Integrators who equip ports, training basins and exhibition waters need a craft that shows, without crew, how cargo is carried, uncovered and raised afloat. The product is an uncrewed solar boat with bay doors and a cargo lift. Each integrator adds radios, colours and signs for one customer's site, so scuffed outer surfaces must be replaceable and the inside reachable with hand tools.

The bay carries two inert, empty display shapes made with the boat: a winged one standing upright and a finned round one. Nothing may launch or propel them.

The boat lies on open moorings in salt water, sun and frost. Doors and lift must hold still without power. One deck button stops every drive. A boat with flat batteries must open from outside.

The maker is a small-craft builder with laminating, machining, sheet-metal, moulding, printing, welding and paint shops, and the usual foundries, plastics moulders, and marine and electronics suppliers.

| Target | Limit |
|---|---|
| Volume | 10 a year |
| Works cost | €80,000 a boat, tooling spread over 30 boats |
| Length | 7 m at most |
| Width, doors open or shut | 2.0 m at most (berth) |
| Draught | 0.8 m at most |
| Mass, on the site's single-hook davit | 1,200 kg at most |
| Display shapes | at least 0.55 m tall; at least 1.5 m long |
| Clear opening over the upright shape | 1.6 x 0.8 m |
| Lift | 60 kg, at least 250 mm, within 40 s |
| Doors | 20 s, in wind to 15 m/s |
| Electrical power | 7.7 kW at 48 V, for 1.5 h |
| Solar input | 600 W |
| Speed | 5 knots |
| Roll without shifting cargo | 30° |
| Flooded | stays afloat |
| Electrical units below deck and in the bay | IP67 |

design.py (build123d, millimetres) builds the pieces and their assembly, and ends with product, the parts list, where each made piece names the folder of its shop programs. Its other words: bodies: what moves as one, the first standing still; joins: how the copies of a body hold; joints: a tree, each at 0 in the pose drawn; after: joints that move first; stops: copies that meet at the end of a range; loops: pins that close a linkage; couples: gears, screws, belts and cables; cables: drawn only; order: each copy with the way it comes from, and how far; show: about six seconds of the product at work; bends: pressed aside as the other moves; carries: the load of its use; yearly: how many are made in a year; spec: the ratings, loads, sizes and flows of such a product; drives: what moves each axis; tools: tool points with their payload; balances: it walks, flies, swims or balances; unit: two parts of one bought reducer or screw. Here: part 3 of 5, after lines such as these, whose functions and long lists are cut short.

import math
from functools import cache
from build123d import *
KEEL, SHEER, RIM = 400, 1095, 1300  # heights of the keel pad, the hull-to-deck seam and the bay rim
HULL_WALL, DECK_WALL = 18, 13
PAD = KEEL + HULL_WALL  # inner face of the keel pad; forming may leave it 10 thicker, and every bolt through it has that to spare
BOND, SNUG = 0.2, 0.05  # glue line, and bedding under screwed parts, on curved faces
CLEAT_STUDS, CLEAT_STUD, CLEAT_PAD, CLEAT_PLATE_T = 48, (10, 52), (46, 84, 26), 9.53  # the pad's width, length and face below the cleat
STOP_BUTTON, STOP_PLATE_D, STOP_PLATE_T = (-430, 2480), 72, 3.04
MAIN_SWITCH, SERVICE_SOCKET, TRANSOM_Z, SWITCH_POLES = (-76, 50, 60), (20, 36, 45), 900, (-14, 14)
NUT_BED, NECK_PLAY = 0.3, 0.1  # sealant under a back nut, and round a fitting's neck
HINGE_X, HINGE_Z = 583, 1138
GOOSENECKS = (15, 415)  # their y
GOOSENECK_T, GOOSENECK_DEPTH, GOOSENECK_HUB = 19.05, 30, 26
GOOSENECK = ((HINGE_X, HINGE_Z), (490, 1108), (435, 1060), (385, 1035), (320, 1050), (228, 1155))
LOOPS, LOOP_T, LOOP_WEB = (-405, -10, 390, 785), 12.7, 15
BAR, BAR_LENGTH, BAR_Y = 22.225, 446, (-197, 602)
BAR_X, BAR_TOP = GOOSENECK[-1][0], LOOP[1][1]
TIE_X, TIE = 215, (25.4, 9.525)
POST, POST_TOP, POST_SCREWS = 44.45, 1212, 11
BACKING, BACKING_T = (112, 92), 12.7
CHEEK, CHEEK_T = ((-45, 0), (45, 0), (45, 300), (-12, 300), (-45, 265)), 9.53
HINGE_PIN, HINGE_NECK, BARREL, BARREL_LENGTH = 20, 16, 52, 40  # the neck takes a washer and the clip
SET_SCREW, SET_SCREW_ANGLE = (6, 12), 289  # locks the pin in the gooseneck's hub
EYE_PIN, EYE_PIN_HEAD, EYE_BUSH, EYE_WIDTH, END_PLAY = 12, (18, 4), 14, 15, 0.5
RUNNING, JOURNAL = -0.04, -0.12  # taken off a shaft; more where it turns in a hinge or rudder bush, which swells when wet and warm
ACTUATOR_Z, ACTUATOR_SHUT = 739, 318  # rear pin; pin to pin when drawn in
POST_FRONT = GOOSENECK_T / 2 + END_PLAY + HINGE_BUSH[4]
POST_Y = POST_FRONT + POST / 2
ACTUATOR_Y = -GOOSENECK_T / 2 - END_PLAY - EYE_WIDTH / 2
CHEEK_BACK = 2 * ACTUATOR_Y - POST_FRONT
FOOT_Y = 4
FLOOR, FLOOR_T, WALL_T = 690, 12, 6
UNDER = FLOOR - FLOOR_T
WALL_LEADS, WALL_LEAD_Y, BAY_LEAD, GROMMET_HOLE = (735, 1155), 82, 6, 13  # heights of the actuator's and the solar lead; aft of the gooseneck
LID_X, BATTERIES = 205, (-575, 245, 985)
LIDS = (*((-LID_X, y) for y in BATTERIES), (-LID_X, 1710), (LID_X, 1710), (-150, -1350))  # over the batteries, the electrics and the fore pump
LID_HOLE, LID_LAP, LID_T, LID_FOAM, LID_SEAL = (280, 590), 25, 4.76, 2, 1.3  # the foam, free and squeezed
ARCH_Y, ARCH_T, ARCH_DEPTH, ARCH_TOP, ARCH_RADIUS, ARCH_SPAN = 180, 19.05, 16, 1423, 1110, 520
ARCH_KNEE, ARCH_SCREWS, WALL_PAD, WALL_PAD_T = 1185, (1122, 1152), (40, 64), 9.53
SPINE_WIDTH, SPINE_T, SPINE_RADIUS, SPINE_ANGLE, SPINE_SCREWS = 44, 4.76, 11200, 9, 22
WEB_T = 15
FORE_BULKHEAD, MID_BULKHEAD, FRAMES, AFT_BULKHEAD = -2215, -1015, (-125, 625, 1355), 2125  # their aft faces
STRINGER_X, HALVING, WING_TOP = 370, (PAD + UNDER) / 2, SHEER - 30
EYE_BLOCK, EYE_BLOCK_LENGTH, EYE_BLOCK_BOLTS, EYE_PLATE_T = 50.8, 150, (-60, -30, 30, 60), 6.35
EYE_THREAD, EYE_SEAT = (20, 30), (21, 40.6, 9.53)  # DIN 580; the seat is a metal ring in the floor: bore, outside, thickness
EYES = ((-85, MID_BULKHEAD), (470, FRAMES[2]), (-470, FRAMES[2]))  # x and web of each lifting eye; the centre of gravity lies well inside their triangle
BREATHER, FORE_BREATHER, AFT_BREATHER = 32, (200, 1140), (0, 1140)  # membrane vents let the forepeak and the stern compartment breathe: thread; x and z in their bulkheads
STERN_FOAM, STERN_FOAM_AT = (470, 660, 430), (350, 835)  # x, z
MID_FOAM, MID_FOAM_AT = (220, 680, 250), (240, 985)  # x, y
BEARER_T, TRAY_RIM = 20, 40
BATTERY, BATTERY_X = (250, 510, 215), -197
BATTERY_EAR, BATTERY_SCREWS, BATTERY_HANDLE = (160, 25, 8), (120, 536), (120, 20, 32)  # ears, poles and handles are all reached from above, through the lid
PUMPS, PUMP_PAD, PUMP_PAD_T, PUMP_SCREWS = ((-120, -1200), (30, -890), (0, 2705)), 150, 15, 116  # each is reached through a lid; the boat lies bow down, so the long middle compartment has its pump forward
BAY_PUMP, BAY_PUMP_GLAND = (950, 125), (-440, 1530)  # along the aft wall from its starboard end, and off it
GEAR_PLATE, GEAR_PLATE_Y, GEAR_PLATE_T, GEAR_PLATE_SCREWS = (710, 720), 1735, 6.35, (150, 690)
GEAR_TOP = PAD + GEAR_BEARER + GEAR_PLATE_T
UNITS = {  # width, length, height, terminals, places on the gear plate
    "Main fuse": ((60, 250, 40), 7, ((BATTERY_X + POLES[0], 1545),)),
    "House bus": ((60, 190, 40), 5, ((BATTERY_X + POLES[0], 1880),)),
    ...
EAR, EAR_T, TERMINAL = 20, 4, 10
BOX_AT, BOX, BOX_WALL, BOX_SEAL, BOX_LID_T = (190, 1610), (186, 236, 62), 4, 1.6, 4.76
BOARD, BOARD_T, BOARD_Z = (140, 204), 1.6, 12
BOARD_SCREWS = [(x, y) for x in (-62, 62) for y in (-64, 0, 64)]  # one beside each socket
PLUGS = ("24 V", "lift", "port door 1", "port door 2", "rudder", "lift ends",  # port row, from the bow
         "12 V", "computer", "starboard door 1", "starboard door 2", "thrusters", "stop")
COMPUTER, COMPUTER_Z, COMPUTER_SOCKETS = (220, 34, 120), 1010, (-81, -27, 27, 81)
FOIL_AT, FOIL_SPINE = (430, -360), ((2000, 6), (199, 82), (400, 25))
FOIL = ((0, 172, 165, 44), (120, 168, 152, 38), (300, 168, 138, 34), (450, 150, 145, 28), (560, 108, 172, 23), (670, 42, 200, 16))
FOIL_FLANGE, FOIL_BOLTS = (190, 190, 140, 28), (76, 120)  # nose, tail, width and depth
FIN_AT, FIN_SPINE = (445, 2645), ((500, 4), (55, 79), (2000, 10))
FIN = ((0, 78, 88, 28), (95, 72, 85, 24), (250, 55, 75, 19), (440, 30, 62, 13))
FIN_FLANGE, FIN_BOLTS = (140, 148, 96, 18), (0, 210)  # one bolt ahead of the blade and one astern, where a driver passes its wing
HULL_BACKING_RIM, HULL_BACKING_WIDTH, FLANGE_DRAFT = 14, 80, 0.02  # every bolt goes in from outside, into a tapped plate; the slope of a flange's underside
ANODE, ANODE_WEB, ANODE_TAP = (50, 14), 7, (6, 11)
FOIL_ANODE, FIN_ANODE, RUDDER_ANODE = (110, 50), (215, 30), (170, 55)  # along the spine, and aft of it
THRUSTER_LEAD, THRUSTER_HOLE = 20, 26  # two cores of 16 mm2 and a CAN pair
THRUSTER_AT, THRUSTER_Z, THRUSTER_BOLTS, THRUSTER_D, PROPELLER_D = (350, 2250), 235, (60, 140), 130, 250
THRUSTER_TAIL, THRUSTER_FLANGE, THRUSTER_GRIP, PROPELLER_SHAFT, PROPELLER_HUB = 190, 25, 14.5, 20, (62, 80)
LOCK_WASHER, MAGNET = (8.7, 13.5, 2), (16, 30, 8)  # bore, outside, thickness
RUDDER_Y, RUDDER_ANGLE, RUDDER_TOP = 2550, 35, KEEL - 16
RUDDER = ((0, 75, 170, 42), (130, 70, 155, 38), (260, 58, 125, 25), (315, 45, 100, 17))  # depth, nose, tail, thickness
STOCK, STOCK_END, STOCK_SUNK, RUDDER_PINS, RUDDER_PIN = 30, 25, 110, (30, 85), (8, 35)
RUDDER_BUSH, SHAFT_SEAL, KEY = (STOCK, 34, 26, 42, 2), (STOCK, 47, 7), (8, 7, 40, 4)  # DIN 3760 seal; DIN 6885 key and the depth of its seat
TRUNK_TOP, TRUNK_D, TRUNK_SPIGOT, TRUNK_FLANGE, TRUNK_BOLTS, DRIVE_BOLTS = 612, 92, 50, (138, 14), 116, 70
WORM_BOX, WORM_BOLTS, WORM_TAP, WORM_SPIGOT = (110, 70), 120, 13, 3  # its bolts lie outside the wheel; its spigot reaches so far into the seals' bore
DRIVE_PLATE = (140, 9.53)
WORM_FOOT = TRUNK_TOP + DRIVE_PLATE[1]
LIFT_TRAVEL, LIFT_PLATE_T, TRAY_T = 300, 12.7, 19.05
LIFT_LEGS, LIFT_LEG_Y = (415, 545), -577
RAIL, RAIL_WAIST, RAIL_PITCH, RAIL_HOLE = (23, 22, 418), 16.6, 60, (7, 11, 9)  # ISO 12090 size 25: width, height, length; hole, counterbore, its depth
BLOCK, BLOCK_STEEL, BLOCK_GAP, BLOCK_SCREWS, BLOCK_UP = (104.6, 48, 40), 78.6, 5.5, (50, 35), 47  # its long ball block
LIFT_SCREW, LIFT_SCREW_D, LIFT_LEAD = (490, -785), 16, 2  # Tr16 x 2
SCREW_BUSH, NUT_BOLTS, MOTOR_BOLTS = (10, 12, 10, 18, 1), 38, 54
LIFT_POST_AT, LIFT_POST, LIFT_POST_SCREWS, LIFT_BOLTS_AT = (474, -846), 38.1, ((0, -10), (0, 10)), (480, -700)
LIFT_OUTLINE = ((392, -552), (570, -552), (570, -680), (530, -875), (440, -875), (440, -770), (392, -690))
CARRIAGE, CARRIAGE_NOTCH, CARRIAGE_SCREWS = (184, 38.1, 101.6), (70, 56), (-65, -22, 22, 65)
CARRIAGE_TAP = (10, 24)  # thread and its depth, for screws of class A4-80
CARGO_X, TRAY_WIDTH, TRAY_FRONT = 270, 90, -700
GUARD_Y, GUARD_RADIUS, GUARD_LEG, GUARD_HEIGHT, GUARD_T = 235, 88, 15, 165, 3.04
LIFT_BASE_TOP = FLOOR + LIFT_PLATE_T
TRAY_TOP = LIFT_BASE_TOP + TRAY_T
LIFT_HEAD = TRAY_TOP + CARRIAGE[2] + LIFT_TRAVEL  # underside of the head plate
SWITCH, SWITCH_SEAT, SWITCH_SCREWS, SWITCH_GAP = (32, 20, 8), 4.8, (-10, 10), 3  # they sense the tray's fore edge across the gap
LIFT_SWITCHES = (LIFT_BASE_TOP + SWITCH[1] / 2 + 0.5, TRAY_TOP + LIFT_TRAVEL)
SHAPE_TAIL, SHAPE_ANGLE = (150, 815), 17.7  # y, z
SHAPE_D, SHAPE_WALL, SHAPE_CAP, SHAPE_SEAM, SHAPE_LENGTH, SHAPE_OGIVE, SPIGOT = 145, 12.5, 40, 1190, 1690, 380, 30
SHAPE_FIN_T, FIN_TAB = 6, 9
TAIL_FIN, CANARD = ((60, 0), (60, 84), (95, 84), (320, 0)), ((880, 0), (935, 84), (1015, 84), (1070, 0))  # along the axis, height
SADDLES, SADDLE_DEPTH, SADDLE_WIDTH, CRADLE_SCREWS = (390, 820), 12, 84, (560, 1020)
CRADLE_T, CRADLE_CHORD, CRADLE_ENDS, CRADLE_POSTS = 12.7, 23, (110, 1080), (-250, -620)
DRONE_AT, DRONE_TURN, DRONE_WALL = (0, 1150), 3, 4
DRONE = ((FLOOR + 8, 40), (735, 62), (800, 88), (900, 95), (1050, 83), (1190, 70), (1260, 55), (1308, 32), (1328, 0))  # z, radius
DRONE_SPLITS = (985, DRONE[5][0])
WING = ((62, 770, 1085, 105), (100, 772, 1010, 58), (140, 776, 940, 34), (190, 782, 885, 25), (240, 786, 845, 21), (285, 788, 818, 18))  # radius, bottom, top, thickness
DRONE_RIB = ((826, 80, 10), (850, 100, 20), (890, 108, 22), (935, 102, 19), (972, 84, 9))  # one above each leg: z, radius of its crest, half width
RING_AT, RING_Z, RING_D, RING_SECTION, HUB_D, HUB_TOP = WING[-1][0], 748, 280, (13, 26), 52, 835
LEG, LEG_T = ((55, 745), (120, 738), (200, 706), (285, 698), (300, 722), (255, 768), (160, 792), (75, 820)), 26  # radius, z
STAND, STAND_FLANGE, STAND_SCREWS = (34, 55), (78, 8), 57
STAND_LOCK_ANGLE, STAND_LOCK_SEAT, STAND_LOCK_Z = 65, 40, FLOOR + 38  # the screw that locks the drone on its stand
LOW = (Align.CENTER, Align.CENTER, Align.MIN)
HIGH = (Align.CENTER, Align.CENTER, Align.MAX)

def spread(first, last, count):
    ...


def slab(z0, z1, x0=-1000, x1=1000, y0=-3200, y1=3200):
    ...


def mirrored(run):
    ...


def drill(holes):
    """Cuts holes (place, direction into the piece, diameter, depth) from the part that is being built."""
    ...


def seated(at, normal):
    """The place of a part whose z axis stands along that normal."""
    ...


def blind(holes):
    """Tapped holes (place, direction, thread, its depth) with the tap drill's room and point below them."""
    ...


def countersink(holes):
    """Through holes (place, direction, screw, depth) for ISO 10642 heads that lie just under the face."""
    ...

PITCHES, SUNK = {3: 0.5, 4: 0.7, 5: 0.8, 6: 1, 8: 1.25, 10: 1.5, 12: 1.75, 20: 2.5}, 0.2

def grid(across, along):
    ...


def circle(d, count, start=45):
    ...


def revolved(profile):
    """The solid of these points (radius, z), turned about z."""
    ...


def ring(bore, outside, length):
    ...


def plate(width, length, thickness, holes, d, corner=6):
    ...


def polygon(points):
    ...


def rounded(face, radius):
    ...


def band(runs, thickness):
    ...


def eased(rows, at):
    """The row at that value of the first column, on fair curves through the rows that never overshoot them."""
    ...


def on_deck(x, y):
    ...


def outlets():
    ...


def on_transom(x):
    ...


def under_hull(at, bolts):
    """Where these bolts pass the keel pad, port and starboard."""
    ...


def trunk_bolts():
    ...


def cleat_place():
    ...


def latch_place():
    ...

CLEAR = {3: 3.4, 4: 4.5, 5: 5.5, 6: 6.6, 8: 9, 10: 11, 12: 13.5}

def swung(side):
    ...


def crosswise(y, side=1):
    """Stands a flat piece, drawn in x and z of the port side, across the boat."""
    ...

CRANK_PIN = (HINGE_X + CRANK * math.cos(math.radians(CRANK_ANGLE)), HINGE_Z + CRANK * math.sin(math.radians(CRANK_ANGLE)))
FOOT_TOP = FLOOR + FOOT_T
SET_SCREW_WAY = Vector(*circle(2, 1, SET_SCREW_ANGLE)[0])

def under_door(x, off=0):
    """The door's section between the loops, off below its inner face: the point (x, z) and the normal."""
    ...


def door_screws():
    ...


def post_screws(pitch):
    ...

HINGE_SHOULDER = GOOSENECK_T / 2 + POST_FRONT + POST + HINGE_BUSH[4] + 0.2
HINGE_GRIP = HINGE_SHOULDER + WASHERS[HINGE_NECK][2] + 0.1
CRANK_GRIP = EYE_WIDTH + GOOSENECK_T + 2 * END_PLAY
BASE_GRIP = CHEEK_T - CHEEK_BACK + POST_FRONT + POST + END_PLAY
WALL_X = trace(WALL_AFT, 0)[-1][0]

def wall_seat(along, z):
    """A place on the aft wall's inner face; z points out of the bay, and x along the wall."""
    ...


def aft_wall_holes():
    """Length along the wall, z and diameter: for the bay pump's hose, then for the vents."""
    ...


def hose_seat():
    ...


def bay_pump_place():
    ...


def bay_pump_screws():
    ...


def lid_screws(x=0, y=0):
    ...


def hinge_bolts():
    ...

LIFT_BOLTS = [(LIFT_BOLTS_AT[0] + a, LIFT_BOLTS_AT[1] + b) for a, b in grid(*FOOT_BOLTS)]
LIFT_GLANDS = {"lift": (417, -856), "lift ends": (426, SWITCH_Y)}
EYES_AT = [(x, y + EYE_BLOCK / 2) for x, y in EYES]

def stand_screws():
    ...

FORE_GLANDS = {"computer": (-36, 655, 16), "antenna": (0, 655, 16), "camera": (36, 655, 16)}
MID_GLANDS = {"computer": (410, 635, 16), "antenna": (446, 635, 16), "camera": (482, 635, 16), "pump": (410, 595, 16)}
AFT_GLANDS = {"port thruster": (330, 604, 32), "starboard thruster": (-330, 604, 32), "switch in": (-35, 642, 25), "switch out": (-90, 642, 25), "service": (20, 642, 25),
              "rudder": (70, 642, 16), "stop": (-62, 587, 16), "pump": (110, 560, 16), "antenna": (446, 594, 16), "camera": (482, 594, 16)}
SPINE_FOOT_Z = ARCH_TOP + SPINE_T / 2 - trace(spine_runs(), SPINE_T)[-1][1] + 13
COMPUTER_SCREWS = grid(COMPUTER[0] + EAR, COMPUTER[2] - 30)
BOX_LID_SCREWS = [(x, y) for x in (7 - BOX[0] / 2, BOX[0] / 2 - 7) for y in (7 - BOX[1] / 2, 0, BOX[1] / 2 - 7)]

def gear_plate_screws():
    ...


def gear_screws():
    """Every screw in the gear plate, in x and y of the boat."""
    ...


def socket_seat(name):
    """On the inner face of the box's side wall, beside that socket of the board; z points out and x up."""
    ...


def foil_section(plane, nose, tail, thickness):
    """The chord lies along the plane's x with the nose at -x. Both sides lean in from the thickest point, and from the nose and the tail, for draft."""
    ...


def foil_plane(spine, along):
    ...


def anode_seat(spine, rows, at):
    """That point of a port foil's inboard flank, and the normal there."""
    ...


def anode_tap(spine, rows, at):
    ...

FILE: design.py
def foil_blank(spine, rows, flange):
    """A port foil that runs on past its root face on z = 0; it is thickest at y = 0."""
    span, plane = rows[-1][0], lambda along: foil_plane(spine, along)
    with BuildPart() as part:
        add(Solid.make_loft([foil_section(plane(along), *eased(rows, along)) for along in spread(-18, span, round(span / 18))]))
        for side in (1, -1):  # the tip has draft both ways
            add(plane(span - 0.5) * Rot(0, side * 2, 0) * Solid.make_box(600, 80, 30, Plane(origin=(-300, -40, 0))), mode=Mode.SUBTRACT)
        with BuildPart():
            *outline, depth = flange
            add(Solid.make_loft([foil_section(Plane((0, 0, z), (0, 1, 0), (0, 0, 1)), *outline) for z in (-depth - 5, 5)]))
            with BuildSketch(Plane.YZ):  # the flange's underside has draft too
                Polygon((-300, 300 * FLANGE_DRAFT - depth), (0, -depth), (300, 300 * FLANGE_DRAFT - depth), (0, 300), align=None)
            extrude(amount=100, both=True, mode=Mode.INTERSECT)
    return part.part


def flange_grip(flange, bolts):
    """A flange's thickness at its bolts."""
    return flange[-1] - FLANGE_DRAFT * bolts[1] / 2


def flange_holes(flange, bolts, d):
    grip = flange_grip(flange, bolts)
    return [((x, y, -grip), (0, 0, 1), d, grip) for x, y in grid(*bolts)]


def foil(spine, rows, flange, bolts, d, anode):
    with BuildPart() as part:
        add(foil_blank(spine, rows, flange))
        add(slab(0, 30), mode=Mode.SUBTRACT)
        countersink(flange_holes(flange, bolts, d))
        blind([anode_tap(spine, rows, anode)])
    return part.part


@cache
def make_port_foil():
    return foil(FOIL_SPINE, FOIL, FOIL_FLANGE, FOIL_BOLTS, 12, FOIL_ANODE)


def make_starboard_foil():
    return mirror(make_port_foil(), Plane.YZ)


@cache
def make_port_fin():
    return foil(FIN_SPINE, FIN, FIN_FLANGE, FIN_BOLTS, 10, FIN_ANODE)


def make_starboard_fin():
    return mirror(make_port_fin(), Plane.YZ)


def hull_backing(bolts, d):
    """It is tapped, so that what it holds is changed from outside."""
    return plate(max(bolts[0] + 2 * HULL_BACKING_RIM, HULL_BACKING_WIDTH), bolts[1] + 2 * HULL_BACKING_RIM, BACKING_T, grid(*bolts), d, 12)


def make_foil_backing():
    return hull_backing(FOIL_BOLTS, 12)


def make_fin_backing():
    return hull_backing(FIN_BOLTS, 10)


def make_thruster_backing():
    with BuildPart() as backing:
        add(hull_backing(THRUSTER_BOLTS, 10))
        Hole(THRUSTER_HOLE / 2)
    return backing.part


def make_thruster():
    """Motor pod with its controller, strut with the potted lead, and flange; the flange's face is z = 0."""
    r, drop = THRUSTER_D / 2, KEEL - THRUSTER_Z
    with BuildPart() as pod:
        with BuildSketch(Plane.XY.offset(-drop)):
            with BuildLine():
                Spline((0, -200), (0.62 * r, -170), (r, -80), tangents=((1, 0), (0, 1)))
                Polyline((r, -80), (r, THRUSTER_TAIL - 90), (PROPELLER_HUB[0] / 2 + 3, THRUSTER_TAIL), (0, THRUSTER_TAIL), (0, -200))
            make_face()
        revolve(axis=Axis((0, 0, -drop), (0, 1, 0)))
        with BuildSketch(Plane.XY.offset(-drop)):
            Ellipse(20, 62)
        extrude(amount=drop - 10)
        with BuildSketch():
            RectangleRounded(THRUSTER_BOLTS[0] + 32, THRUSTER_BOLTS[1] + 40, 20)
        extrude(amount=-THRUSTER_FLANGE)
        with Locations(Plane.XY.offset(-THRUSTER_FLANGE).reverse()), GridLocations(*THRUSTER_BOLTS, 2, 2):
            CounterBoreHole(CLEAR[10] / 2, 9, THRUSTER_FLANGE - THRUSTER_GRIP, THRUSTER_FLANGE)
        drill([((0, 0, 0), (0, 0, -1), THRUSTER_LEAD + 1, drop - r), ((0, THRUSTER_TAIL, -drop), (0, -1, 0), PROPELLER_SHAFT + 0.06, 150)])
    return pod.part


def make_thruster_shaft():
    """z = 0 is the pod's tail; a flat drives the propeller."""
    r, end = PROPELLER_SHAFT / 2, PROPELLER_HUB[1] + 1
    with BuildPart() as shaft:
        add(revolved([(0, -149.9), (r, -149.9), (r, 2), (r - 2, 2), (r - 2, end), (0, end)]))
        with Locations((r - 4, 0, 2)):
            Box(5, 20, end, align=(Align.MIN, Align.CENTER, Align.MIN), mode=Mode.SUBTRACT)
        drill([((0, 0, end), (0, 0, -1), 8, 24)])
    return shaft.part


def propeller(hand):
    """hand is 1 for a right-handed screw; the two turn outward to drive ahead."""
    (hub, length), pitch = PROPELLER_HUB, 190
    sections = []
    for r, chord, thickness in ((hub / 2 - 6, 46, 12), (55, 70, 8), (85, 84, 6), (110, 64, 4), (PROPELLER_D / 2, 18, 2.5)):
        plane = Plane((r, 0, length / 2), (0, hand * 2 * math.pi * r, pitch), (1, 0, 0))
        sections.append(Wire([Edge.make_ellipse(chord / 2, thickness / 2, plane)]))
    with BuildPart() as part:
        add(revolved([(0, 0), (hub / 2, 0), (hub / 2, length - 18), (hub / 2 - 12, length), (0, length)]))
        with PolarLocations(0, 3):
            add(Solid.make_loft(sections))
        with BuildSketch():
            Circle(PROPELLER_SHAFT / 2 - 1.98)
            with Locations((PROPELLER_SHAFT / 2 - 3.98, 0)):
                Rectangle(5, 20, align=(Align.MIN, Align.CENTER), mode=Mode.SUBTRACT)
        extrude(amount=length, mode=Mode.SUBTRACT)
    return part.part


def rudder_blank():
    """It hangs from z = 0, about the stock; top and tip have draft toward both sides."""
    depth = RUDDER[-1][0]
    with BuildPart() as blade:
        add(Solid.make_loft([foil_section(Plane((0, 0, -down), (0, 1, 0), (0, 0, 1)), *eased(RUDDER, down)) for down in spread(0, depth, 8)]))
        with BuildSketch(Plane.XZ):
            Polygon((0, -0.1), (-40, -2), (-40, 2 - depth), (0, 0.1 - depth), (40, 2 - depth), (40, -2), align=None)
        extrude(amount=200, both=True, mode=Mode.INTERSECT)
    return blade.part


def make_rudder_blade():
    with BuildPart() as blade:
        add(rudder_blank())
        r, floor = STOCK_END / 2, -STOCK_SUNK - 3  # reamed, over the drill's point
        add(revolved([(0, 1), (r, 1), (r, floor), (r - 0.25, floor), (0, floor - 0.6 * (r - 0.25))]), mode=Mode.SUBTRACT)
        drill([((-30, 0, -down), (1, 0, 0), RUDDER_PIN[0], 60) for down in RUDDER_PINS])
        blind([anode_tap((), RUDDER, RUDDER_ANODE)])
    return blade.part


STOCK_SHOULDER = WORM_FOOT + 2
STOCK_TOP = STOCK_SHOULDER + WORM_BOX[1] - 1
KEY_Z = STOCK_SHOULDER + WORM_BOX[1] / 2


def make_rudder_stock():
    r, end, foot = (STOCK + JOURNAL) / 2, (STOCK_END - 0.02) / 2, RUDDER_TOP - STOCK_SUNK
    with BuildPart() as stock:
        add(revolved([(0, foot), (end - 1, foot), (end, foot + 1), (end, RUDDER_TOP + 1), (r, RUDDER_TOP + 1), (r, STOCK_SHOULDER - 4), (r - 1.4, STOCK_SHOULDER),
                      (end, STOCK_SHOULDER), (end, STOCK_TOP - 1), (end - 1, STOCK_TOP), (0, STOCK_TOP)]))
        with BuildSketch(Plane.YZ.offset(end - KEY[3])), Locations((0, KEY_Z)):
            SlotOverall(KEY[2], KEY[0], rotation=90)
        extrude(amount=10, mode=Mode.SUBTRACT)
        drill([((-r, 0, RUDDER_TOP - down), (1, 0, 0), RUDDER_PIN[0], STOCK) for down in RUDDER_PINS])
        blind([((0, 0, STOCK_TOP), (0, 0, -1), 8, 18)])
    return stock.part


SEAL_SEAT = TRUNK_TOP - WORM_SPIGOT - 2 * SHAFT_SEAL[2] - RUDDER_BUSH[4] - 1
TRUNK_FOOT = KEEL + RUDDER_BUSH[4]


def make_rudder_trunk():
    spigot, flange, seat, seal = TRUNK_SPIGOT / 2 - 0.2, TRUNK_FLANGE[0] / 2, RUDDER_BUSH[1] / 2, SHAFT_SEAL[1] / 2
    with BuildPart() as trunk:
        add(revolved([(seat, TRUNK_FOOT + 0.5), (seat + 0.5, TRUNK_FOOT), (spigot - 0.8, TRUNK_FOOT), (spigot, TRUNK_FOOT + 0.8), (spigot, PAD), (flange, PAD),
                      (flange, PAD + TRUNK_FLANGE[1]), (TRUNK_D / 2, PAD + TRUNK_FLANGE[1]), (TRUNK_D / 2, TRUNK_TOP - 1), (TRUNK_D / 2 - 1, TRUNK_TOP),
                      (seal + 0.4, TRUNK_TOP), (seal, TRUNK_TOP - 1), (seal, SEAL_SEAT), (seat, SEAL_SEAT)]))
        drill([((x, y, PAD), (0, 0, 1), 8, TRUNK_FLANGE[1] + 1) for x, y in circle(TRUNK_BOLTS, 4)])
        blind([((x, y, TRUNK_TOP), (0, 0, -1), 8, 18) for x, y in circle(DRIVE_BOLTS, 4)])
    return trunk.part


def make_shaft_seal():
    bore, outside, width = SHAFT_SEAL
    return revolved([(bore / 2, 0), (outside / 2, 0), (outside / 2, width), (outside / 2 - 2, width), (outside / 2 - 2, 2), (bore / 2 + 3, 2), (bore / 2 + 3, 6), (bore / 2, 6)])


def make_rudder_key():
    with BuildPart() as key:
        with BuildSketch():
            SlotOverall(KEY[2], KEY[0])
        extrude(amount=KEY[1])
    return key.part


SENSOR_SCREWS = [(0, -34), (0, 34)]

def make_drive_plate():
    """It is screwed down on the trunk, and the worm box is bolted to it from below."""
    with BuildPart() as part:
        add(ring(SHAFT_SEAL[1] + 0.5, *DRIVE_PLATE))
        drill([((x, y, 0), (0, 0, 1), CLEAR[8], DRIVE_PLATE[1] + 1) for x, y in circle(WORM_BOLTS, 4)])
        countersink([((x, y, DRIVE_PLATE[1]), (0, 0, -1), 8, DRIVE_PLATE[1]) for x, y in circle(DRIVE_BOLTS, 4)])
    return part.part


def make_rudder_drive():
    """Worm box on z = 0, with its motor toward the bow; its output face has a spigot and four blind tapped holes."""
    size, height = WORM_BOX
    with BuildPart() as drive:
        with BuildSketch():
            RectangleRounded(size, size, 14)
        extrude(amount=height)
        with Locations(Location((size / 2 - 10, size / 2 - 12, height / 2), (90, 0, 0))):
            Cylinder(24, size - 8, align=LOW)
        with Locations(Location((size / 2 - 10, -size / 2, height / 2), (90, 0, 0))):
            Cylinder(32, 130, align=LOW)
        Cylinder((SHAFT_SEAL[1] + RUNNING) / 2, DRIVE_PLATE[1] + WORM_SPIGOT, align=HIGH)
        Hole(40.1 / 2)
        drill([((x, y, 0), (0, 0, 1), 8, WORM_TAP) for x, y in circle(WORM_BOLTS, 4)])
        drill([((x, y, height), (0, 0, -1), 4, 12) for x, y in SENSOR_SCREWS])
    return drive.part


def make_rudder_drive_sleeve():
    with BuildPart() as sleeve:
        add(ring(STOCK_END, 40, WORM_BOX[1]))
        Box(STOCK_END / 2 + 3.3, KEY[0] + 0.02, WORM_BOX[1], align=(Align.MIN, Align.CENTER, Align.MIN), mode=Mode.SUBTRACT)
    return sleeve.part


def make_angle_sensor():
    with BuildPart() as sensor:
        add(plate(22, 82, EAR_T, SENSOR_SCREWS, CLEAR[4]))
        Cylinder(26, 30, align=LOW)
        Cylinder(21, 16, align=LOW, mode=Mode.SUBTRACT)
    return sensor.part


# ================================================================ cargo lift
def lift_joints():
    """The screws that hold the two legs and the post, above and below."""
    return [(x + a, y + b) for x, y in (*((x, LIFT_LEG_Y) for x in LIFT_LEGS), LIFT_POST_AT) for a, b in LIFT_POST_SCREWS]


def about_screw(d, count):
    return [(LIFT_SCREW[0] + x, LIFT_SCREW[1] + y) for x, y in circle(d, count)]


def make_lift_base():
    with BuildPart() as base:
        extrude(rounded(polygon(LIFT_OUTLINE), 10), LIFT_PLATE_T)
        countersink([((x, y, 0), (0, 0, 1), 8, LIFT_PLATE_T) for x, y in lift_joints()])
        with BuildSketch(), Locations(LIFT_SCREW):
            Circle(SCREW_BUSH[1] / 2)
        extrude(amount=LIFT_PLATE_T, mode=Mode.SUBTRACT)
        countersink([((x, y, LIFT_PLATE_T), (0, 0, -1), 10, LIFT_PLATE_T) for x, y in LIFT_BOLTS])
    return base.part


def make_lift_head():
    with BuildPart() as head:
        extrude(rounded(polygon(LIFT_OUTLINE), 10), LIFT_PLATE_T)
        drill([((x, y, 0), (0, 0, 1), d, LIFT_PLATE_T + 1) for places, d in ((lift_joints(), CLEAR[8]), (about_screw(MOTOR_BOLTS, 4), CLEAR[5]), ([LIFT_SCREW], 28)) for x, y in places])
    return head.part


LIFT_HEIGHT = LIFT_HEAD - LIFT_BASE_TOP
RAIL_SCREWS = [k * RAIL_PITCH for k in range(-3, 4)]  # from the rail's middle
RAIL_Y = LIFT_LEG_Y - LIFT_POST / 2
CARRIAGE_X, CARRIAGE_Y = sum(LIFT_LEGS) / 2, RAIL_Y - BLOCK[2] - CARRIAGE[1] / 2


def upright(side_holes):
    """A square bar that is tapped at both ends and in one side."""
    with BuildPart() as post:
        Box(LIFT_POST, LIFT_POST, LIFT_HEIGHT, align=LOW)
        blind([((x, y, z), (0, 0, way), 8, 16) for x, y in LIFT_POST_SCREWS for z, way in ((0, 1), (LIFT_HEIGHT, -1))])
        blind(side_holes)
    return post.part


def make_lift_post():
    return upright([((x, LIFT_POST / 2, z - LIFT_BASE_TOP), (0, -1, 0), 3, 7) for z in LIFT_SWITCHES for x in SWITCH_SCREWS])


def make_lift_leg():
    return upright([((0, -LIFT_POST / 2, LIFT_HEIGHT / 2 + z), (0, 1, 0), 6, 15) for z in RAIL_SCREWS])


def rail_bar(length, play):
    """The rail's section, grown by the play, along x; its underside is z = 0."""
    w, n, h = RAIL[0] / 2 + play, RAIL_WAIST / 2 + play, RAIL[1]
    half = ((w, -play), (w, 0.45 * h), (n, 0.58 * h), (n, 0.68 * h), (w, 0.8 * h), (w, h - 1 + play), (w - 1, h + play))
    return Solid.extrude(Plane.YZ.offset(-length / 2) * polygon(half + mirrored(half)), (length, 0, 0))


def make_lift_rail():
    hole, head, sunk = RAIL_HOLE
    with BuildPart() as rail:
        add(rail_bar(RAIL[2], 0))
        with Locations(*[(x, 0, RAIL[1]) for x in RAIL_SCREWS]):
            CounterBoreHole(hole / 2, head / 2, sunk)
    return rail.part


def make_lift_block():
    length, width, height = BLOCK
    with BuildPart() as block:
        with Locations((0, 0, BLOCK_GAP)):
            Box(BLOCK_STEEL, width, height - BLOCK_GAP, align=LOW)
            Box(length, width - 1.5, height - BLOCK_GAP - 1.7, align=LOW)  # end caps and wipers
        add(rail_bar(length, 0.15), mode=Mode.SUBTRACT)
        drill([((x, y, height), (0, 0, -1), 6, 8) for x, y in grid(*BLOCK_SCREWS)])
    return block.part


def block_screws():
    """x, and height over the tray."""
    return [(x + across, BLOCK_UP + along) for x in LIFT_LEGS for along, across in grid(*BLOCK_SCREWS)]


def make_lift_carriage():
    with BuildPart() as carriage:
        Box(*CARRIAGE, align=LOW)
        with BuildSketch(Plane.XZ), Locations((0, CARRIAGE[2])):
            RectangleRounded(CARRIAGE_NOTCH[0], 2 * CARRIAGE_NOTCH[1], 3)
        extrude(amount=CARRIAGE[1], both=True, mode=Mode.SUBTRACT)
        drill([((x - CARRIAGE_X, -CARRIAGE[1] / 2, z), (0, 1, 0), CLEAR[6], CARRIAGE[1] + 1) for x, z in block_screws()])
        blind([((x, 0, 0), (0, 0, 1), *CARRIAGE_TAP) for x in CARRIAGE_SCREWS])
    return carriage.part


def make_lift_tray():
    (left, right), outboard = (CARGO_X + side * TRAY_WIDTH / 2 for side in (-1, 1)), LIFT_OUTLINE[2]
    front, back, inboard = LIFT_POST_AT[1] + LIFT_POST / 2 + SWITCH[2] + SWITCH_GAP, CARRIAGE_Y + CARRIAGE[1] / 2 - 1, LIFT_OUTLINE[0][0] - 14
    outline = ((left, GUARD_Y), (left, TRAY_FRONT), (445, front), (525, front), outboard, (outboard[0], back), (inboard, back), (inboard, LIFT_LEG_Y), (right, -420), (right, GUARD_Y))
    with BuildPart() as tray:
        with BuildSketch():
            add(rounded(polygon(outline), 10))
            with Locations((CARGO_X, GUARD_Y)):
                Circle(GUARD_RADIUS + 14)
        extrude(amount=TRAY_T)
        drill([((x, y, 0), (0, 0, 1), d, TRAY_T + 1) for places, d in (([LIFT_SCREW], 22), (about_screw(NUT_BOLTS, 4), 5)) for x, y in places])
        countersink([((CARRIAGE_X + x, CARRIAGE_Y, 0), (0, 0, 1), CARRIAGE_TAP[0], TRAY_T) for x in CARRIAGE_SCREWS])
    return tray.part


GUARD_RUNS = (GUARD_LEG, (GUARD_RADIUS, 180), GUARD_LEG)


def make_tail_guard():
    with BuildPart() as guard:
        extrude(band(GUARD_RUNS, GUARD_T), GUARD_HEIGHT, dir=(0, 0, 1))
    return guard.part


SHAPE_PLACE = Pos(CARGO_X, *SHAPE_TAIL) * Rot(90 - SHAPE_ANGLE, 0, 0)  # z along the shape toward its nose, y up
CRADLE_DROP = SHAPE_D / 2 + SNUG


def below_shape(along, drop):
    """y and z of the point that lies so far under the shape's axis."""
    return tuple((SHAPE_PLACE * Pos(0, -drop, along)).position)[1:]


def make_cradle():
    """Drawn in y and z: a sloping bar on a solid heel, one post and a sill."""
    def under_bar(y):
        (y0, z0), (y1, z1) = (below_shape(along, CRADLE_DROP + CRADLE_CHORD) for along in CRADLE_ENDS)
        return y, z0 + (z1 - z0) * (y - y0) / (y1 - y0)

    (heel, toe), half, sill = CRADLE_ENDS, CRADLE_CHORD / 2, TRAY_TOP + CRADLE_CHORD
    start, front = below_shape(heel, CRADLE_DROP), CRADLE_POSTS[-1] - half
    with BuildPart() as cradle:
        with BuildSketch():
            add(polygon([start, below_shape(toe, CRADLE_DROP), below_shape(toe, CRADLE_DROP + CRADLE_CHORD), under_bar(front), (front, TRAY_TOP), (start[0], TRAY_TOP)]))
            for aft, fore in zip(CRADLE_POSTS, CRADLE_POSTS[1:]):
                add(rounded(polygon([(aft - half, sill), under_bar(aft - half), under_bar(fore + half), (fore + half, sill)]), 12), mode=Mode.SUBTRACT)
            for along in SADDLES:
                add(polygon([below_shape(along + a * (CRADLE_T / 2 + 0.1), CRADLE_DROP + b) for a, b in ((-1, -1), (1, -1), (1, SADDLE_DEPTH), (-1, SADDLE_DEPTH))]), mode=Mode.SUBTRACT)
        extrude(amount=CRADLE_T / 2, both=True)
        drill([(below_shape(along, CRADLE_DROP), Vector(*below_shape(0, 1)) - Vector(*below_shape(0, 0)), CLEAR[6], CRADLE_CHORD + 1) for along in CRADLE_SCREWS])
    return cradle.part


def make_saddle():
    """Drawn about the shape's axis."""
    with BuildPart() as saddle:
        with BuildSketch():
            with Locations((0, -CRADLE_DROP - SADDLE_DEPTH)):
                RectangleRounded(SADDLE_WIDTH, 60, 4, align=(Align.CENTER, Align.MIN))
            Circle(CRADLE_DROP, mode=Mode.SUBTRACT)
        extrude(amount=CRADLE_T / 2, both=True)
    return saddle.part


MOTOR_FACE = LIFT_HEAD + LIFT_PLATE_T
SCREW_PIN_Z = LIFT_HEAD - 9


def make_lift_screw():
    r, foot, neck = LIFT_SCREW_D / 2, LIFT_BASE_TOP + SCREW_BUSH[4] + 0.3, (SCREW_BUSH[0] + RUNNING) / 2
    with BuildPart() as part:
        add(revolved([(0, FLOOR + 2), (neck, FLOOR + 2), (neck, foot), (r, foot), (r, LIFT_HEAD - 18), (neck, LIFT_HEAD - 18), (neck, LIFT_HEAD + 6), (0, LIFT_HEAD + 6)]))
        drill([((-r, 0, SCREW_PIN_Z), (1, 0, 0), 4, 2 * r)])
    return part.part


def make_lift_nut():
    with BuildPart() as nut:
        add(revolved([(LIFT_SCREW_D / 2 + 0.05, 0), (25, 0), (25, 10), (14, 10), (14, 40), (LIFT_SCREW_D / 2 + 0.05, 40)]))
        drill([((x, y, 0), (0, 0, 1), CLEAR[5], 11) for x, y in circle(NUT_BOLTS, 4)])
    return nut.part


def make_lift_motor():
    with BuildPart() as motor:
        with BuildSketch():
            RectangleRounded(66, 66, 9)
        extrude(amount=56)
        drill([((0, 0, 0), (0, 0, 1), 22.1, 30), *(((x, y, 0), (0, 0, 1), 5, 12) for x, y in circle(MOTOR_BOLTS, 4))])
    return motor.part


def make_lift_motor_can():
    return revolved([(0, 56), (29, 56), (29, 94), (26, 98), (0, 98)])


def make_lift_motor_shaft():
    with BuildPart() as shaft:
        add(revolved([(SCREW_BUSH[0] / 2, LIFT_HEAD - 18), (11, LIFT_HEAD - 18), (11, MOTOR_FACE + 29.9), (0, MOTOR_FACE + 29.9), (0, LIFT_HEAD + 8), (SCREW_BUSH[0] / 2, LIFT_HEAD + 8)]))
        drill([((-11, 0, SCREW_PIN_Z), (1, 0, 0), 4, 23)])
    return shaft.part


def make_lift_switch():
    with BuildPart() as switch:
        Box(*SWITCH, align=LOW)
        with Locations(*[(x, 0, SWITCH[2]) for x in SWITCH_SCREWS]):
            CounterBoreHole(CLEAR[3] / 2, 3, SWITCH[2] - SWITCH_SEAT)
    return switch.part


# ================================================================ payload shapes: inert and empty
SHAPE_BORE = SHAPE_D - 2 * SHAPE_WALL


def fin_tabs(fin):
    return fin[0][0] + 40, fin[-1][0] - 60


def make_shape_tube():
    with BuildPart() as tube:
        add(Pos(0, 0, SHAPE_CAP) * ring(SHAPE_BORE, SHAPE_D, SHAPE_SEAM - SHAPE_CAP))
        drill([((x, y, along), Vector(-x, -y, 0).normalized(), FIN_TAB, SHAPE_WALL + 1) for x, y in circle(SHAPE_D, 4) for fin in (TAIL_FIN, CANARD) for along in fin_tabs(fin)])
        drill([((0, -SHAPE_D / 2, along), (0, 1, 0), 6, SHAPE_WALL + 1) for along in CRADLE_SCREWS])
    return tube.part


def make_shape_tail():
    r, spigot = SHAPE_D / 2, SHAPE_BORE / 2 - 0.1
    return revolved([(0, 0), (r - 12, 0), (r, SHAPE_CAP - 6), (r, SHAPE_CAP), (spigot, SHAPE_CAP), (spigot, SHAPE_CAP + SPIGOT - 1), (spigot - 1, SHAPE_CAP + SPIGOT), (0, SHAPE_CAP + SPIGOT)])


def make_shape_nose():
    r, spigot, start = SHAPE_D / 2, SHAPE_BORE / 2 - 0.1, SHAPE_LENGTH - SHAPE_OGIVE
    with BuildPart() as nose:
        with BuildSketch(Plane.XZ):
            with BuildLine():
                Polyline((4, SHAPE_LENGTH), (0, SHAPE_LENGTH), (0, SHAPE_SEAM - SPIGOT), (spigot - 1, SHAPE_SEAM - SPIGOT), (spigot, SHAPE_SEAM - SPIGOT + 1),
                         (spigot, SHAPE_SEAM), (r, SHAPE_SEAM), (r, start))
                TangentArc((r, start), (4, SHAPE_LENGTH), tangent=(0, 1))
            make_face()
        revolve(axis=Axis.Z)
    return nose.part


def shape_fin(outline):
    with BuildPart() as fin:
        with BuildSketch():
            add(polygon(outline))
            with Locations(*[(along, 0) for along in fin_tabs(outline)]):
                Rectangle(SHAPE_FIN_T, 10, align=(Align.CENTER, Align.MAX))
        extrude(amount=SHAPE_FIN_T / 2, both=True)
    return fin.part


def make_tail_fin():
    return shape_fin(TAIL_FIN)


def make_canard():
    return shape_fin(CANARD)


@cache
def drone_skin(off):
    """The solid inside the drone's skin, off outside it."""
    (foot, r0), (tip, _) = DRONE[0], DRONE[-1]
    with BuildPart() as body:
        with BuildSketch(Plane.XZ):
            with BuildLine():
                flank = [*((r + off, z) for z, r in DRONE[:-2]), (DRONE[-2][1] + 0.8 * off, DRONE[-2][0] + 0.6 * off)]
                Spline(*flank, (0, tip + off), *mirrored(flank))
                Line((-r0 - off, foot), (r0 + off, foot))
            make_face()
            split(bisect_by=Plane.YZ)
        revolve(axis=Axis.Z)
    return body.part


def drone_shell(low, high):
    """One of the three stacked shells; a lip on its top edge centres the next one."""
    with BuildPart() as shell:
        add(drone_skin(0))
        add(slab(low, high), mode=Mode.INTERSECT)
        if high < DRONE[-1][0]:
            add(drone_skin(-DRONE_WALL - BOND) & slab(high - 1, high + 10))
            add(drone_skin(-DRONE_WALL) & slab(low - 1, high - 10), mode=Mode.SUBTRACT)
            add(drone_skin(-2 * DRONE_WALL), mode=Mode.SUBTRACT)
        else:
            add(drone_skin(-DRONE_WALL), mode=Mode.SUBTRACT)
    return shell.part


STAND_LOCK = Vector(*circle(2, 1, STAND_LOCK_ANGLE)[0])
WING_PEG, LEG_PEG = (10, 880), (10, 785)  # diameter, z


def pegs(peg, gap):
    return Solid.make_cylinder(peg[0] / 2 + gap, 30, Plane((eased(DRONE, peg[1])[0] - 14, 0, peg[1]), z_dir=(1, 0, 0)))


def drone_rib():
    with BuildPart() as rib:
        for z, crest, half in DRONE_RIB:
            with BuildSketch(Plane.XY.offset(z)), Locations((crest - half, 0)):
                Circle(half)
        loft()
        add(drone_skin(-DRONE_WALL / 2), mode=Mode.SUBTRACT)
    return rib.part


def make_drone_tail():
    """Drawn with its wings' seats on the axes, and its ribs on the diagonals."""
    with BuildPart() as tail:
        add(drone_shell(FLOOR, DRONE_SPLITS[0]))
        with PolarLocations(0, 4, 45):
            add(drone_rib())
        add(drone_skin(-1) & slab(FLOOR, STAND_LOCK_Z + 14))
        with Locations((0, 0, DRONE[0][0])):
            Cylinder(STAND[0] / 2 + 0.3, STAND[1], align=LOW, mode=Mode.SUBTRACT)
        for start, peg in ((0, WING_PEG), (45, LEG_PEG)):
            with PolarLocations(0, 4, start):
                add(pegs(peg, BOND), mode=Mode.SUBTRACT)
        out = STAND_LOCK.rotate(Axis.Z, -45)
        seat = out * STAND_LOCK_SEAT + Vector(0, 0, STAND_LOCK_Z)
        drill([(seat, -out, CLEAR[6], 30), (seat + out * 3, out, 13, 30)])
    return tail.part


def make_drone_body():
    return drone_shell(DRONE_SPLITS[0] + BOND, DRONE_SPLITS[1])


def make_drone_nose():
    return drone_shell(DRONE_SPLITS[1] + BOND, DRONE[-1][0] + 1)


def make_drone_wing():
    with BuildPart() as wing:
        for r in spread(WING[0][0], WING[-1][0], 12):
            bottom, top, thickness = eased(WING, r)
            with BuildSketch(Plane.YZ.offset(r)), Locations((0, (top + bottom) / 2)):
                Ellipse(thickness / 2, (top - bottom) / 2)
        loft()
        add(drone_skin(BOND), mode=Mode.SUBTRACT)
        add(pegs(WING_PEG, 0))
        with Locations((RING_AT, 0, RING_Z)):
            Cylinder(HUB_D / 2 + BOND, 100, align=LOW, mode=Mode.SUBTRACT)
    return wing.part


def make_drone_pod():
    """A motor pod with a still rotor."""
    r = HUB_D / 2
    with BuildPart() as pod:
        add(revolved([(0, -22), (r - 12, -18), (r, -5), (r, HUB_TOP - RING_Z - 14), (r - 9, HUB_TOP - RING_Z - 3), (0, HUB_TOP - RING_Z)]))
        with Locations((0, 0, 12)):
            Box(22, RING_D - 50, 4)
    return pod.part


def make_drone_guard():
    """A third of a guard ring, with its spoke."""
    (wide, high), half = RING_SECTION, 60 - 0.04
    with BuildPart() as guard:
        with BuildSketch(Plane.XZ.rotated((0, 0, -half))), Locations(((RING_D - wide) / 2, 0)):
            SlotOverall(high, wide, rotation=90)
        revolve(axis=Axis.Z, revolution_arc=2 * half)
        with Locations((RING_D / 4, 0)):
            Box(RING_D / 2 - wide, 14, 14)
        Cylinder(HUB_D / 2 + BOND / 2, high, mode=Mode.SUBTRACT)
    return guard.part


def make_drone_leg():
    with BuildPart() as leg:
        with BuildSketch(Plane.XZ):
            add(rounded(polygon(LEG), 14))
            with Locations(Location((232, 738), -22)):
                SlotOverall(86, 26, mode=Mode.SUBTRACT)
        extrude(amount=LEG_T / 2, both=True)
        fillet(leg.edges().filter_by(Axis.Y, reverse=True), 6)
        add(drone_skin(BOND), mode=Mode.SUBTRACT)
        add(pegs(LEG_PEG, 0))
    return leg.part


def make_drone_stand():
    (r, high), (flange, t) = (STAND[0] / 2, STAND[1]), (STAND_FLANGE[0] / 2, STAND_FLANGE[1])
    with BuildPart() as stand:
        add(revolved([(0, 0), (flange, 0), (flange, t), (r, t), (r, t + high - 1.5), (r - 1.5, t + high), (0, t + high)]))
        countersink([((x - DRONE_AT[0], y - DRONE_AT[1], t), (0, 0, -1), 6, t) for x, y in stand_screws()])
        out = STAND_LOCK.rotate(Axis.Z, DRONE_TURN)
        drill([(out * r + Vector(0, 0, STAND_LOCK_Z - FLOOR), -out, 6, 2 * r + 1)])
    return stand.part


# ================================================================ where the copies lie
SIDES = (1, -1)
UP, DOWN, FORE, AFT = (0, 0, 1), (0, 0, -1), (0, -1, 0), (0, 1, 0)
HINGES = [(side, y) for side in SIDES for y in GOOSENECKS]
DRONE_PLACE = Pos(*DRONE_AT, 0) * Rot(0, 0, DRONE_TURN)
BOX_LID_Z = GEAR_TOP + BOX[2] + BOX_SEAL


def crank_pin(side, y):
    return (swung(side) * Pos(side * CRANK_PIN[0], y + ACTUATOR_Y, CRANK_PIN[1])).position


def actuator_plane(side, y):
    base = Vector(side * HINGE_X, y + ACTUATOR_Y, ACTUATOR_Z)
    way = (crank_pin(side, y) - base).normalized()
    return Plane(base, Vector(0, side, 0).cross(way), way)


ACTUATOR_LENGTH = (crank_pin(1, 0) - actuator_plane(1, 0).origin).length


def clip_at(x, y, z):
    return Location(Plane((x, y + 0.1, z), DOWN, AFT))


def tie_at(side, y):
    p, n = under_door(TIE_X, LOOP_WEB / 2)
    return swung(side) * Pos(side * p.X, y, p.Y) * Rot(0, side * math.degrees(math.asin(n.X)), 0)


def on_door(side, p, n):
    return swung(side) * seated((side * p.X, p.Y, p.Z), (side * n.X, n.Y, n.Z))


def standing(points, z, way=UP):
    return [seated((x, y, z), way) for x, y in points]


def about(centre, points):
    return [(centre[0] + x, centre[1] + y) for x, y in points]


def pair(at):
    return [(side * at[0], at[1]) for side in SIDES]


def glands(thread):
    return [seated((x, y - WEB_T, z), FORE) for y, row in ((FORE_BULKHEAD, FORE_GLANDS), (MID_BULKHEAD, MID_GLANDS), (AFT_BULKHEAD, AFT_GLANDS)) for x, z, d in row.values() if d == thread]


def under_flange(at, flange, bolts):
    return standing(under_hull(at, bolts), KEEL - flange_grip(flange, bolts) + SUNK, DOWN)


def anodes(off):
    """On both foils, both fins and the rudder."""
    foils = [(side, (side * x, y, KEEL), *anode_seat(spine, rows, at)) for (x, y), spine, rows, at in ((FOIL_AT, FOIL_SPINE, FOIL, FOIL_ANODE), (FIN_AT, FIN_SPINE, FIN, FIN_ANODE)) for side in SIDES]
    seats = [*foils, (1, (0, RUDDER_Y, RUDDER_TOP), *anode_seat((), RUDDER, RUDDER_ANODE))]
    return [Pos(root) * seated((side * p.X, p.Y, p.Z), (side * n.X, n.Y, n.Z)) * Pos(0, 0, SNUG / 2 + off) for side, root, p, n in seats]


def transom_place(fitting):
    p, n = on_transom(fitting[0])
    return Location(Plane(p, Vector(UP).cross(n), n))


def behind(place):
    """The seat of a back nut."""
    return place * Pos(0, 0, -SNUG - HULL_WALL - NUT_BED) * Rot(180, 0, 0)


def on_box(name, off=0):
    return Pos(*BOX_AT, GEAR_TOP) * Location(socket_seat(name).offset(off))


def under_latch(off):
    return latch_place() * Pos(0, 0, -off) * Rot(180, 0, 0)


def under_cleat(off):
    return [cleat_place() * Pos(0, side * CLEAT_STUDS / 2, -CLEAT_PAD[2] - CLEAT_PLATE_T - off) * Rot(180, 0, 0) for side in SIDES]


def on_leg(x, z):
    return Location(Plane((x, RAIL_Y, z), UP, FORE))


def on_shaft(off):
    return [seated((x, y + THRUSTER_TAIL + off, THRUSTER_Z), AFT) for x, y in pair(THRUSTER_AT)]


def on_stock(z, way=UP):
    return seated((0, RUDDER_Y, z), way)


def fins():
    return [SHAPE_PLACE * Rot(0, 0, 45 + 90 * k) * Location(Plane((SHAPE_D / 2 + SNUG, 0, 0), UP, AFT)) for k in range(4)]


def stop_seat(off):
    p, n = on_deck(*STOP_BUTTON)
    return seated(p + n * (SNUG + off), n)


AT = {
    "Stringer": [Location(Plane.YZ.offset(side * STRINGER_X)) for side in SIDES],
    "Foil backing": standing(pair(FOIL_AT), PAD),
    "Foil bolt": under_flange(FOIL_AT, FOIL_FLANGE, FOIL_BOLTS),
    "Fin backing": standing(pair(FIN_AT), PAD),
    "Fin bolt": under_flange(FIN_AT, FIN_FLANGE, FIN_BOLTS),
    "Anode": anodes(0),
    "Anode screw": anodes(ANODE_WEB),
    "Thruster": standing(pair(THRUSTER_AT), KEEL),
    "Thruster shaft": on_shaft(0),
    "Propeller washer": on_shaft(2 + PROPELLER_HUB[1]),
    "Lock washer": [*on_shaft(6 + PROPELLER_HUB[1]), on_stock(STOCK_TOP + 4)],
    "Propeller screw": on_shaft(6 + PROPELLER_HUB[1] + LOCK_WASHER[2]),
    "Thruster backing": standing(pair(THRUSTER_AT), PAD),
    "Thruster bolt": standing(under_hull(THRUSTER_AT, THRUSTER_BOLTS), KEEL - THRUSTER_GRIP, DOWN),
    "Trunk bolt": [seated((x, y, z + SUNK), DOWN) for (x, y, z), *_ in trunk_bolts()],
    "Rudder bush": [on_stock(TRUNK_FOOT, DOWN), on_stock(SEAL_SEAT)],
    "Rudder seal": [on_stock(TRUNK_TOP - WORM_SPIGOT - 0.5 - k * SHAFT_SEAL[2], DOWN) for k in (1, 0)],
    "Rudder pin": [seated((RUDDER_PIN[1] / 2, RUDDER_Y, RUDDER_TOP - down), (-1, 0, 0)) for down in RUDDER_PINS],
    "Drive plate screw": standing(about((0, RUDDER_Y), circle(DRIVE_BOLTS, 4)), WORM_FOOT - SUNK),
    "Rudder drive bolt": standing(about((0, RUDDER_Y), circle(WORM_BOLTS, 4)), TRUNK_TOP, DOWN),
    "Angle sensor screw": standing(about((0, RUDDER_Y), SENSOR_SCREWS), WORM_FOOT + WORM_BOX[1] + EAR_T),
    "Eye block": [Pos(*at, UNDER) for at in EYES_AT],
    "Eye plate": [Pos(x, 0, UNDER - EYE_BLOCK / 2) * crosswise(y - WEB_T) for x, y in EYES],
    "Eye block bolt": [seated((x + across, y - WEB_T - EYE_PLATE_T, UNDER - EYE_BLOCK / 2), FORE) for x, y in EYES for across in EYE_BLOCK_BOLTS],
    "Eye seat": [Pos(*at, UNDER) for at in EYES_AT],
    "Lifting eye": [Pos(*at, UNDER + EYE_SEAT[2]) * Rot(0, 0, 90) for at in EYES_AT],
    "Stern foam": [Pos(side * STERN_FOAM_AT[0], AFT_BULKHEAD + STERN_FOAM[1] / 2, STERN_FOAM_AT[1]) for side in SIDES],
    "Mid foam": [Pos(*MID_FOAM_AT, PAD + MID_FOAM[2] / 2)],
    "Battery": [Pos(BATTERY_X, y, PAD) for y in BATTERIES],
    "Battery screw": standing([at for y in BATTERIES for at in about((BATTERY_X, y), grid(*BATTERY_SCREWS))], PAD + BEARER_T + BATTERY_EAR[2]),
    "Pump pad": [Pos(x, y, PAD) for x, y in PUMPS],
    "Bilge pump": [*(Pos(x, y, PAD + PUMP_PAD_T) for x, y in PUMPS), bay_pump_place()],
    "Pump screw": standing([(x, y + side * PUMP_SCREWS / 2) for x, y in PUMPS for side in SIDES], PAD + PUMP_PAD_T + EAR_T) + standing(bay_pump_screws(), FLOOR + EAR_T),
    "Bilge outlet": [seated(p, n) for p, n in outlets()],
    "Outlet nut": [behind(seated(p, n)) for p, n in outlets()],
    "Gear bearer": [Pos(0, 0, PAD) * crosswise(GEAR_PLATE_Y + side * GEAR_PLATE_SCREWS[1] / 2) for side in SIDES],
    "Gear plate screw": standing(about((0, GEAR_PLATE_Y), gear_plate_screws()), GEAR_TOP),
    **{name: [Pos(x, y, GEAR_TOP) for x, y in places] for name, (_, _, places) in UNITS.items()},
    "Gear screw": standing(gear_screws(), GEAR_TOP + EAR_T),
    "Main switch": [transom_place(MAIN_SWITCH)],
    "Switch nut": [behind(transom_place(MAIN_SWITCH))],
    "Service socket": [transom_place(SERVICE_SOCKET)],
    "Service nut": [behind(transom_place(SERVICE_SOCKET))],
    "Board insert": standing(about(BOX_AT, BOARD_SCREWS), GEAR_TOP + BOARD_Z),
    "Lid insert": standing(about(BOX_AT, BOX_LID_SCREWS), GEAR_TOP + BOX[2]),
    "Board screw": standing(about(BOX_AT, BOARD_SCREWS), GEAR_TOP + BOARD_Z + BOARD_T),
    "Box lid screw": standing(about(BOX_AT, BOX_LID_SCREWS), BOX_LID_Z + BOX_LID_T),
    "Box socket": [on_box(name) for name in PLUGS],
    "Socket nut": [on_box(name, BOX_WALL) for name in PLUGS],
    "Box plug": [on_box(name) for name in PLUGS],
    "Small gland": glands(16),
    "Floor gland": standing([*LIFT_GLANDS.values(), BAY_PUMP_GLAND], FLOOR),
    "Large gland": glands(25),
    "Thruster gland": glands(32),
    "Breather": [seated((x, y, z), way) for (x, z), y, way in ((FORE_BREATHER, FORE_BULKHEAD - WEB_T, FORE), (AFT_BREATHER, AFT_BULKHEAD, AFT))],
    "Computer screw": [seated((x, FORE_BULKHEAD - WEB_T - EAR_T, COMPUTER_Z + z), FORE) for x, z in COMPUTER_SCREWS],
    "Backing plate": [Pos(x, y, UNDER - BACKING_T) for x, y in (*((side * HINGE_X, y + POST_Y) for side, y in HINGES), LIFT_BOLTS_AT)],
    "Lid gasket": [Pos(*lid, FLOOR + (LID_SEAL - LID_FOAM) / 2) for lid in LIDS],
    "Floor lid": [Pos(*lid, FLOOR + LID_SEAL) for lid in LIDS],
    "Floor lid screw": standing([at for lid in LIDS for at in lid_screws(*lid)], FLOOR + LID_SEAL + LID_T),
    "Grommet": [seated((side * WALL_X, y + WALL_LEAD_Y, z), (side, 0, 0)) for side, y in HINGES for z in WALL_LEADS],
    "Hose grommet": [Location(hose_seat())],
    "Wall vent": [Location(wall_seat(along, z)) for along, z, _ in aft_wall_holes()[1:]],
    "Wall pad": [Location(Plane((side * (WALL_X + WALL_T), ARCH_Y, sum(ARCH_SCREWS) / 2), (0, side, 0), (side, 0, 0))) for side in SIDES],
    "Arch screw": [seated((side * (WALL_X - SNUG - 18), ARCH_Y, z), (-side, 0, 0)) for side in SIDES for z in ARCH_SCREWS],

    "Centre strip screw": [seated((side * SPINE_SCREWS / 2, y, z), way) for y, z, way in ((ARCH_Y, ARCH_TOP + SPINE_T, UP), (FORE_BULKHEAD + SPINE_T, SPINE_FOOT_Z, AFT)) for side in SIDES],
    "Hinge foot": [Pos(side * HINGE_X, y + FOOT_Y, FLOOR) for side, y in HINGES],
    "Hinge cheek": [Pos(side * HINGE_X, 0, FOOT_TOP) * crosswise(y + CHEEK_BACK - CHEEK_T / 2, side) for side, y in HINGES],
    "Hinge post": [Pos(side * HINGE_X, y + POST_Y, FOOT_TOP) for side, y in HINGES],
    "Post screw": standing([at for side, y in HINGES for at in about((side * HINGE_X, y + POST_Y), post_screws(POST_SCREWS))], FLOOR + SUNK, DOWN),
    "Hinge bolt": standing(hinge_bolts(), FOOT_TOP),
    "Hinge bush": [seated((side * HINGE_X, y + POST_FRONT + off, HINGE_Z), way) for side, y in HINGES for off, way in ((0, FORE), (POST, AFT))],
    "Actuator": [Location(actuator_plane(side, y)) for side, y in HINGES],
    "Actuator rod": [Location(actuator_plane(side, y).offset(ACTUATOR_LENGTH)) for side, y in HINGES],
    "Eye bush": [seated(crank_pin(side, y) - Vector(0, EYE_WIDTH / 2, 0), AFT) for side, y in HINGES],
    "Base pin": [seated((side * HINGE_X, y + CHEEK_BACK - CHEEK_T, ACTUATOR_Z), FORE) for side, y in HINGES],
    "Base clip": [clip_at(side * HINGE_X, y + CHEEK_BACK - CHEEK_T + BASE_GRIP, ACTUATOR_Z) for side, y in HINGES],
    "Gooseneck": [swung(side) * crosswise(y, side) for side, y in HINGES],
    "Door bar": [swung(side) * Pos(side * BAR_X, y, BAR_TOP - BAR / 2) for side in SIDES for y in BAR_Y],
    "Door loop": [swung(side) * crosswise(y, side) for side in SIDES for y in LOOPS],
    "Door tie": [tie_at(side, (a + b) / 2) for side in SIDES for a, b in (LOOPS[:2], LOOPS[2:])],
    "Hinge pin": [seated((side * HINGE_X, y - GOOSENECK_T / 2, HINGE_Z), FORE) for side, y in HINGES],
    "Hinge set screw": [swung(side) * crosswise(y, side) * seated(Vector(*GOOSENECK[0]) + SET_SCREW_WAY * ((HINGE_PIN + RUNNING) / 2 + SET_SCREW[1]), SET_SCREW_WAY) for side, y in HINGES],
    "Hinge washer": [seated((side * HINGE_X, y - GOOSENECK_T / 2 + HINGE_SHOULDER, HINGE_Z), AFT) for side, y in HINGES],
    "Hinge clip": [clip_at(side * HINGE_X, y - GOOSENECK_T / 2 + HINGE_GRIP, HINGE_Z) for side, y in HINGES],
    "Crank pin": [seated(crank_pin(side, y) - Vector(0, EYE_WIDTH / 2 + 0.1, 0), FORE) for side, y in HINGES],
    "Crank clip": [clip_at(*(crank_pin(side, y) + Vector(0, CRANK_GRIP - EYE_WIDTH / 2 - 0.1, 0))) for side, y in HINGES],
    "Door screw": [on_door(side, p - n * SUNK, n) for side in SIDES for p, n in door_screws()],
    "Lift leg": [Pos(x, LIFT_LEG_Y, LIFT_BASE_TOP) for x in LIFT_LEGS],
    "Lift rail": [on_leg(x, LIFT_BASE_TOP + LIFT_HEIGHT / 2) for x in LIFT_LEGS],
    "Lift block": [on_leg(x, TRAY_TOP + BLOCK_UP) for x in LIFT_LEGS],
    "Rail screw": [on_leg(x, LIFT_BASE_TOP + LIFT_HEIGHT / 2 + z) * Pos(0, 0, RAIL[1] - RAIL_HOLE[2]) for z in RAIL_SCREWS for x in LIFT_LEGS],
    "Block screw": [seated((x, CARRIAGE_Y - CARRIAGE[1] / 2, TRAY_TOP + z), FORE) for x, z in block_screws()],
    "Lift base screw": standing(lift_joints(), FLOOR + SUNK, DOWN),
    "Lift head screw": standing(lift_joints(), MOTOR_FACE),
    "Lift bolt": standing(LIFT_BOLTS, LIFT_BASE_TOP - SUNK),
    "Carriage screw": standing([(CARRIAGE_X + x, CARRIAGE_Y) for x in CARRIAGE_SCREWS], LIFT_BASE_TOP + SUNK, DOWN),
    "Lift nut screw": standing(about_screw(NUT_BOLTS, 4), TRAY_TOP + 10),
    "Lift motor screw": standing(about_screw(MOTOR_BOLTS, 4), LIFT_HEAD, DOWN),
    "Lift switch": [Location(Plane((LIFT_POST_AT[0], LIFT_POST_AT[1] + LIFT_POST / 2, z), (1, 0, 0), AFT)) for z in LIFT_SWITCHES],
    "Lift switch screw": [seated((LIFT_POST_AT[0] + x, LIFT_POST_AT[1] + LIFT_POST / 2 + SWITCH_SEAT, z), AFT) for z in LIFT_SWITCHES for x in SWITCH_SCREWS],
    "Saddle": [SHAPE_PLACE * Pos(0, 0, along) for along in SADDLES],
    "Cradle screw": [SHAPE_PLACE * seated((0, -CRADLE_DROP - CRADLE_CHORD, along), FORE) for along in CRADLE_SCREWS],
    "Tail fin": fins(),
    "Canard": fins(),
    "Drone stand screw": standing(stand_screws(), FLOOR + STAND_FLANGE[1] - SUNK),
    "Drone wing": [DRONE_PLACE * Rot(0, 0, 45 + 90 * k) for k in range(4)],
    "Drone pod": [DRONE_PLACE * Rot(0, 0, 45 + 90 * k) * Pos(RING_AT, 0, RING_Z) for k in range(4)],
    "Drone guard": [DRONE_PLACE * Rot(0, 0, 45 + 90 * k) * Pos(RING_AT, 0, RING_Z) * Rot(0, 0, angle) for k in range(4) for angle in (60, 180, 300)],
    "Drone leg": [DRONE_PLACE * Rot(0, 0, 90 * k) for k in range(4)],
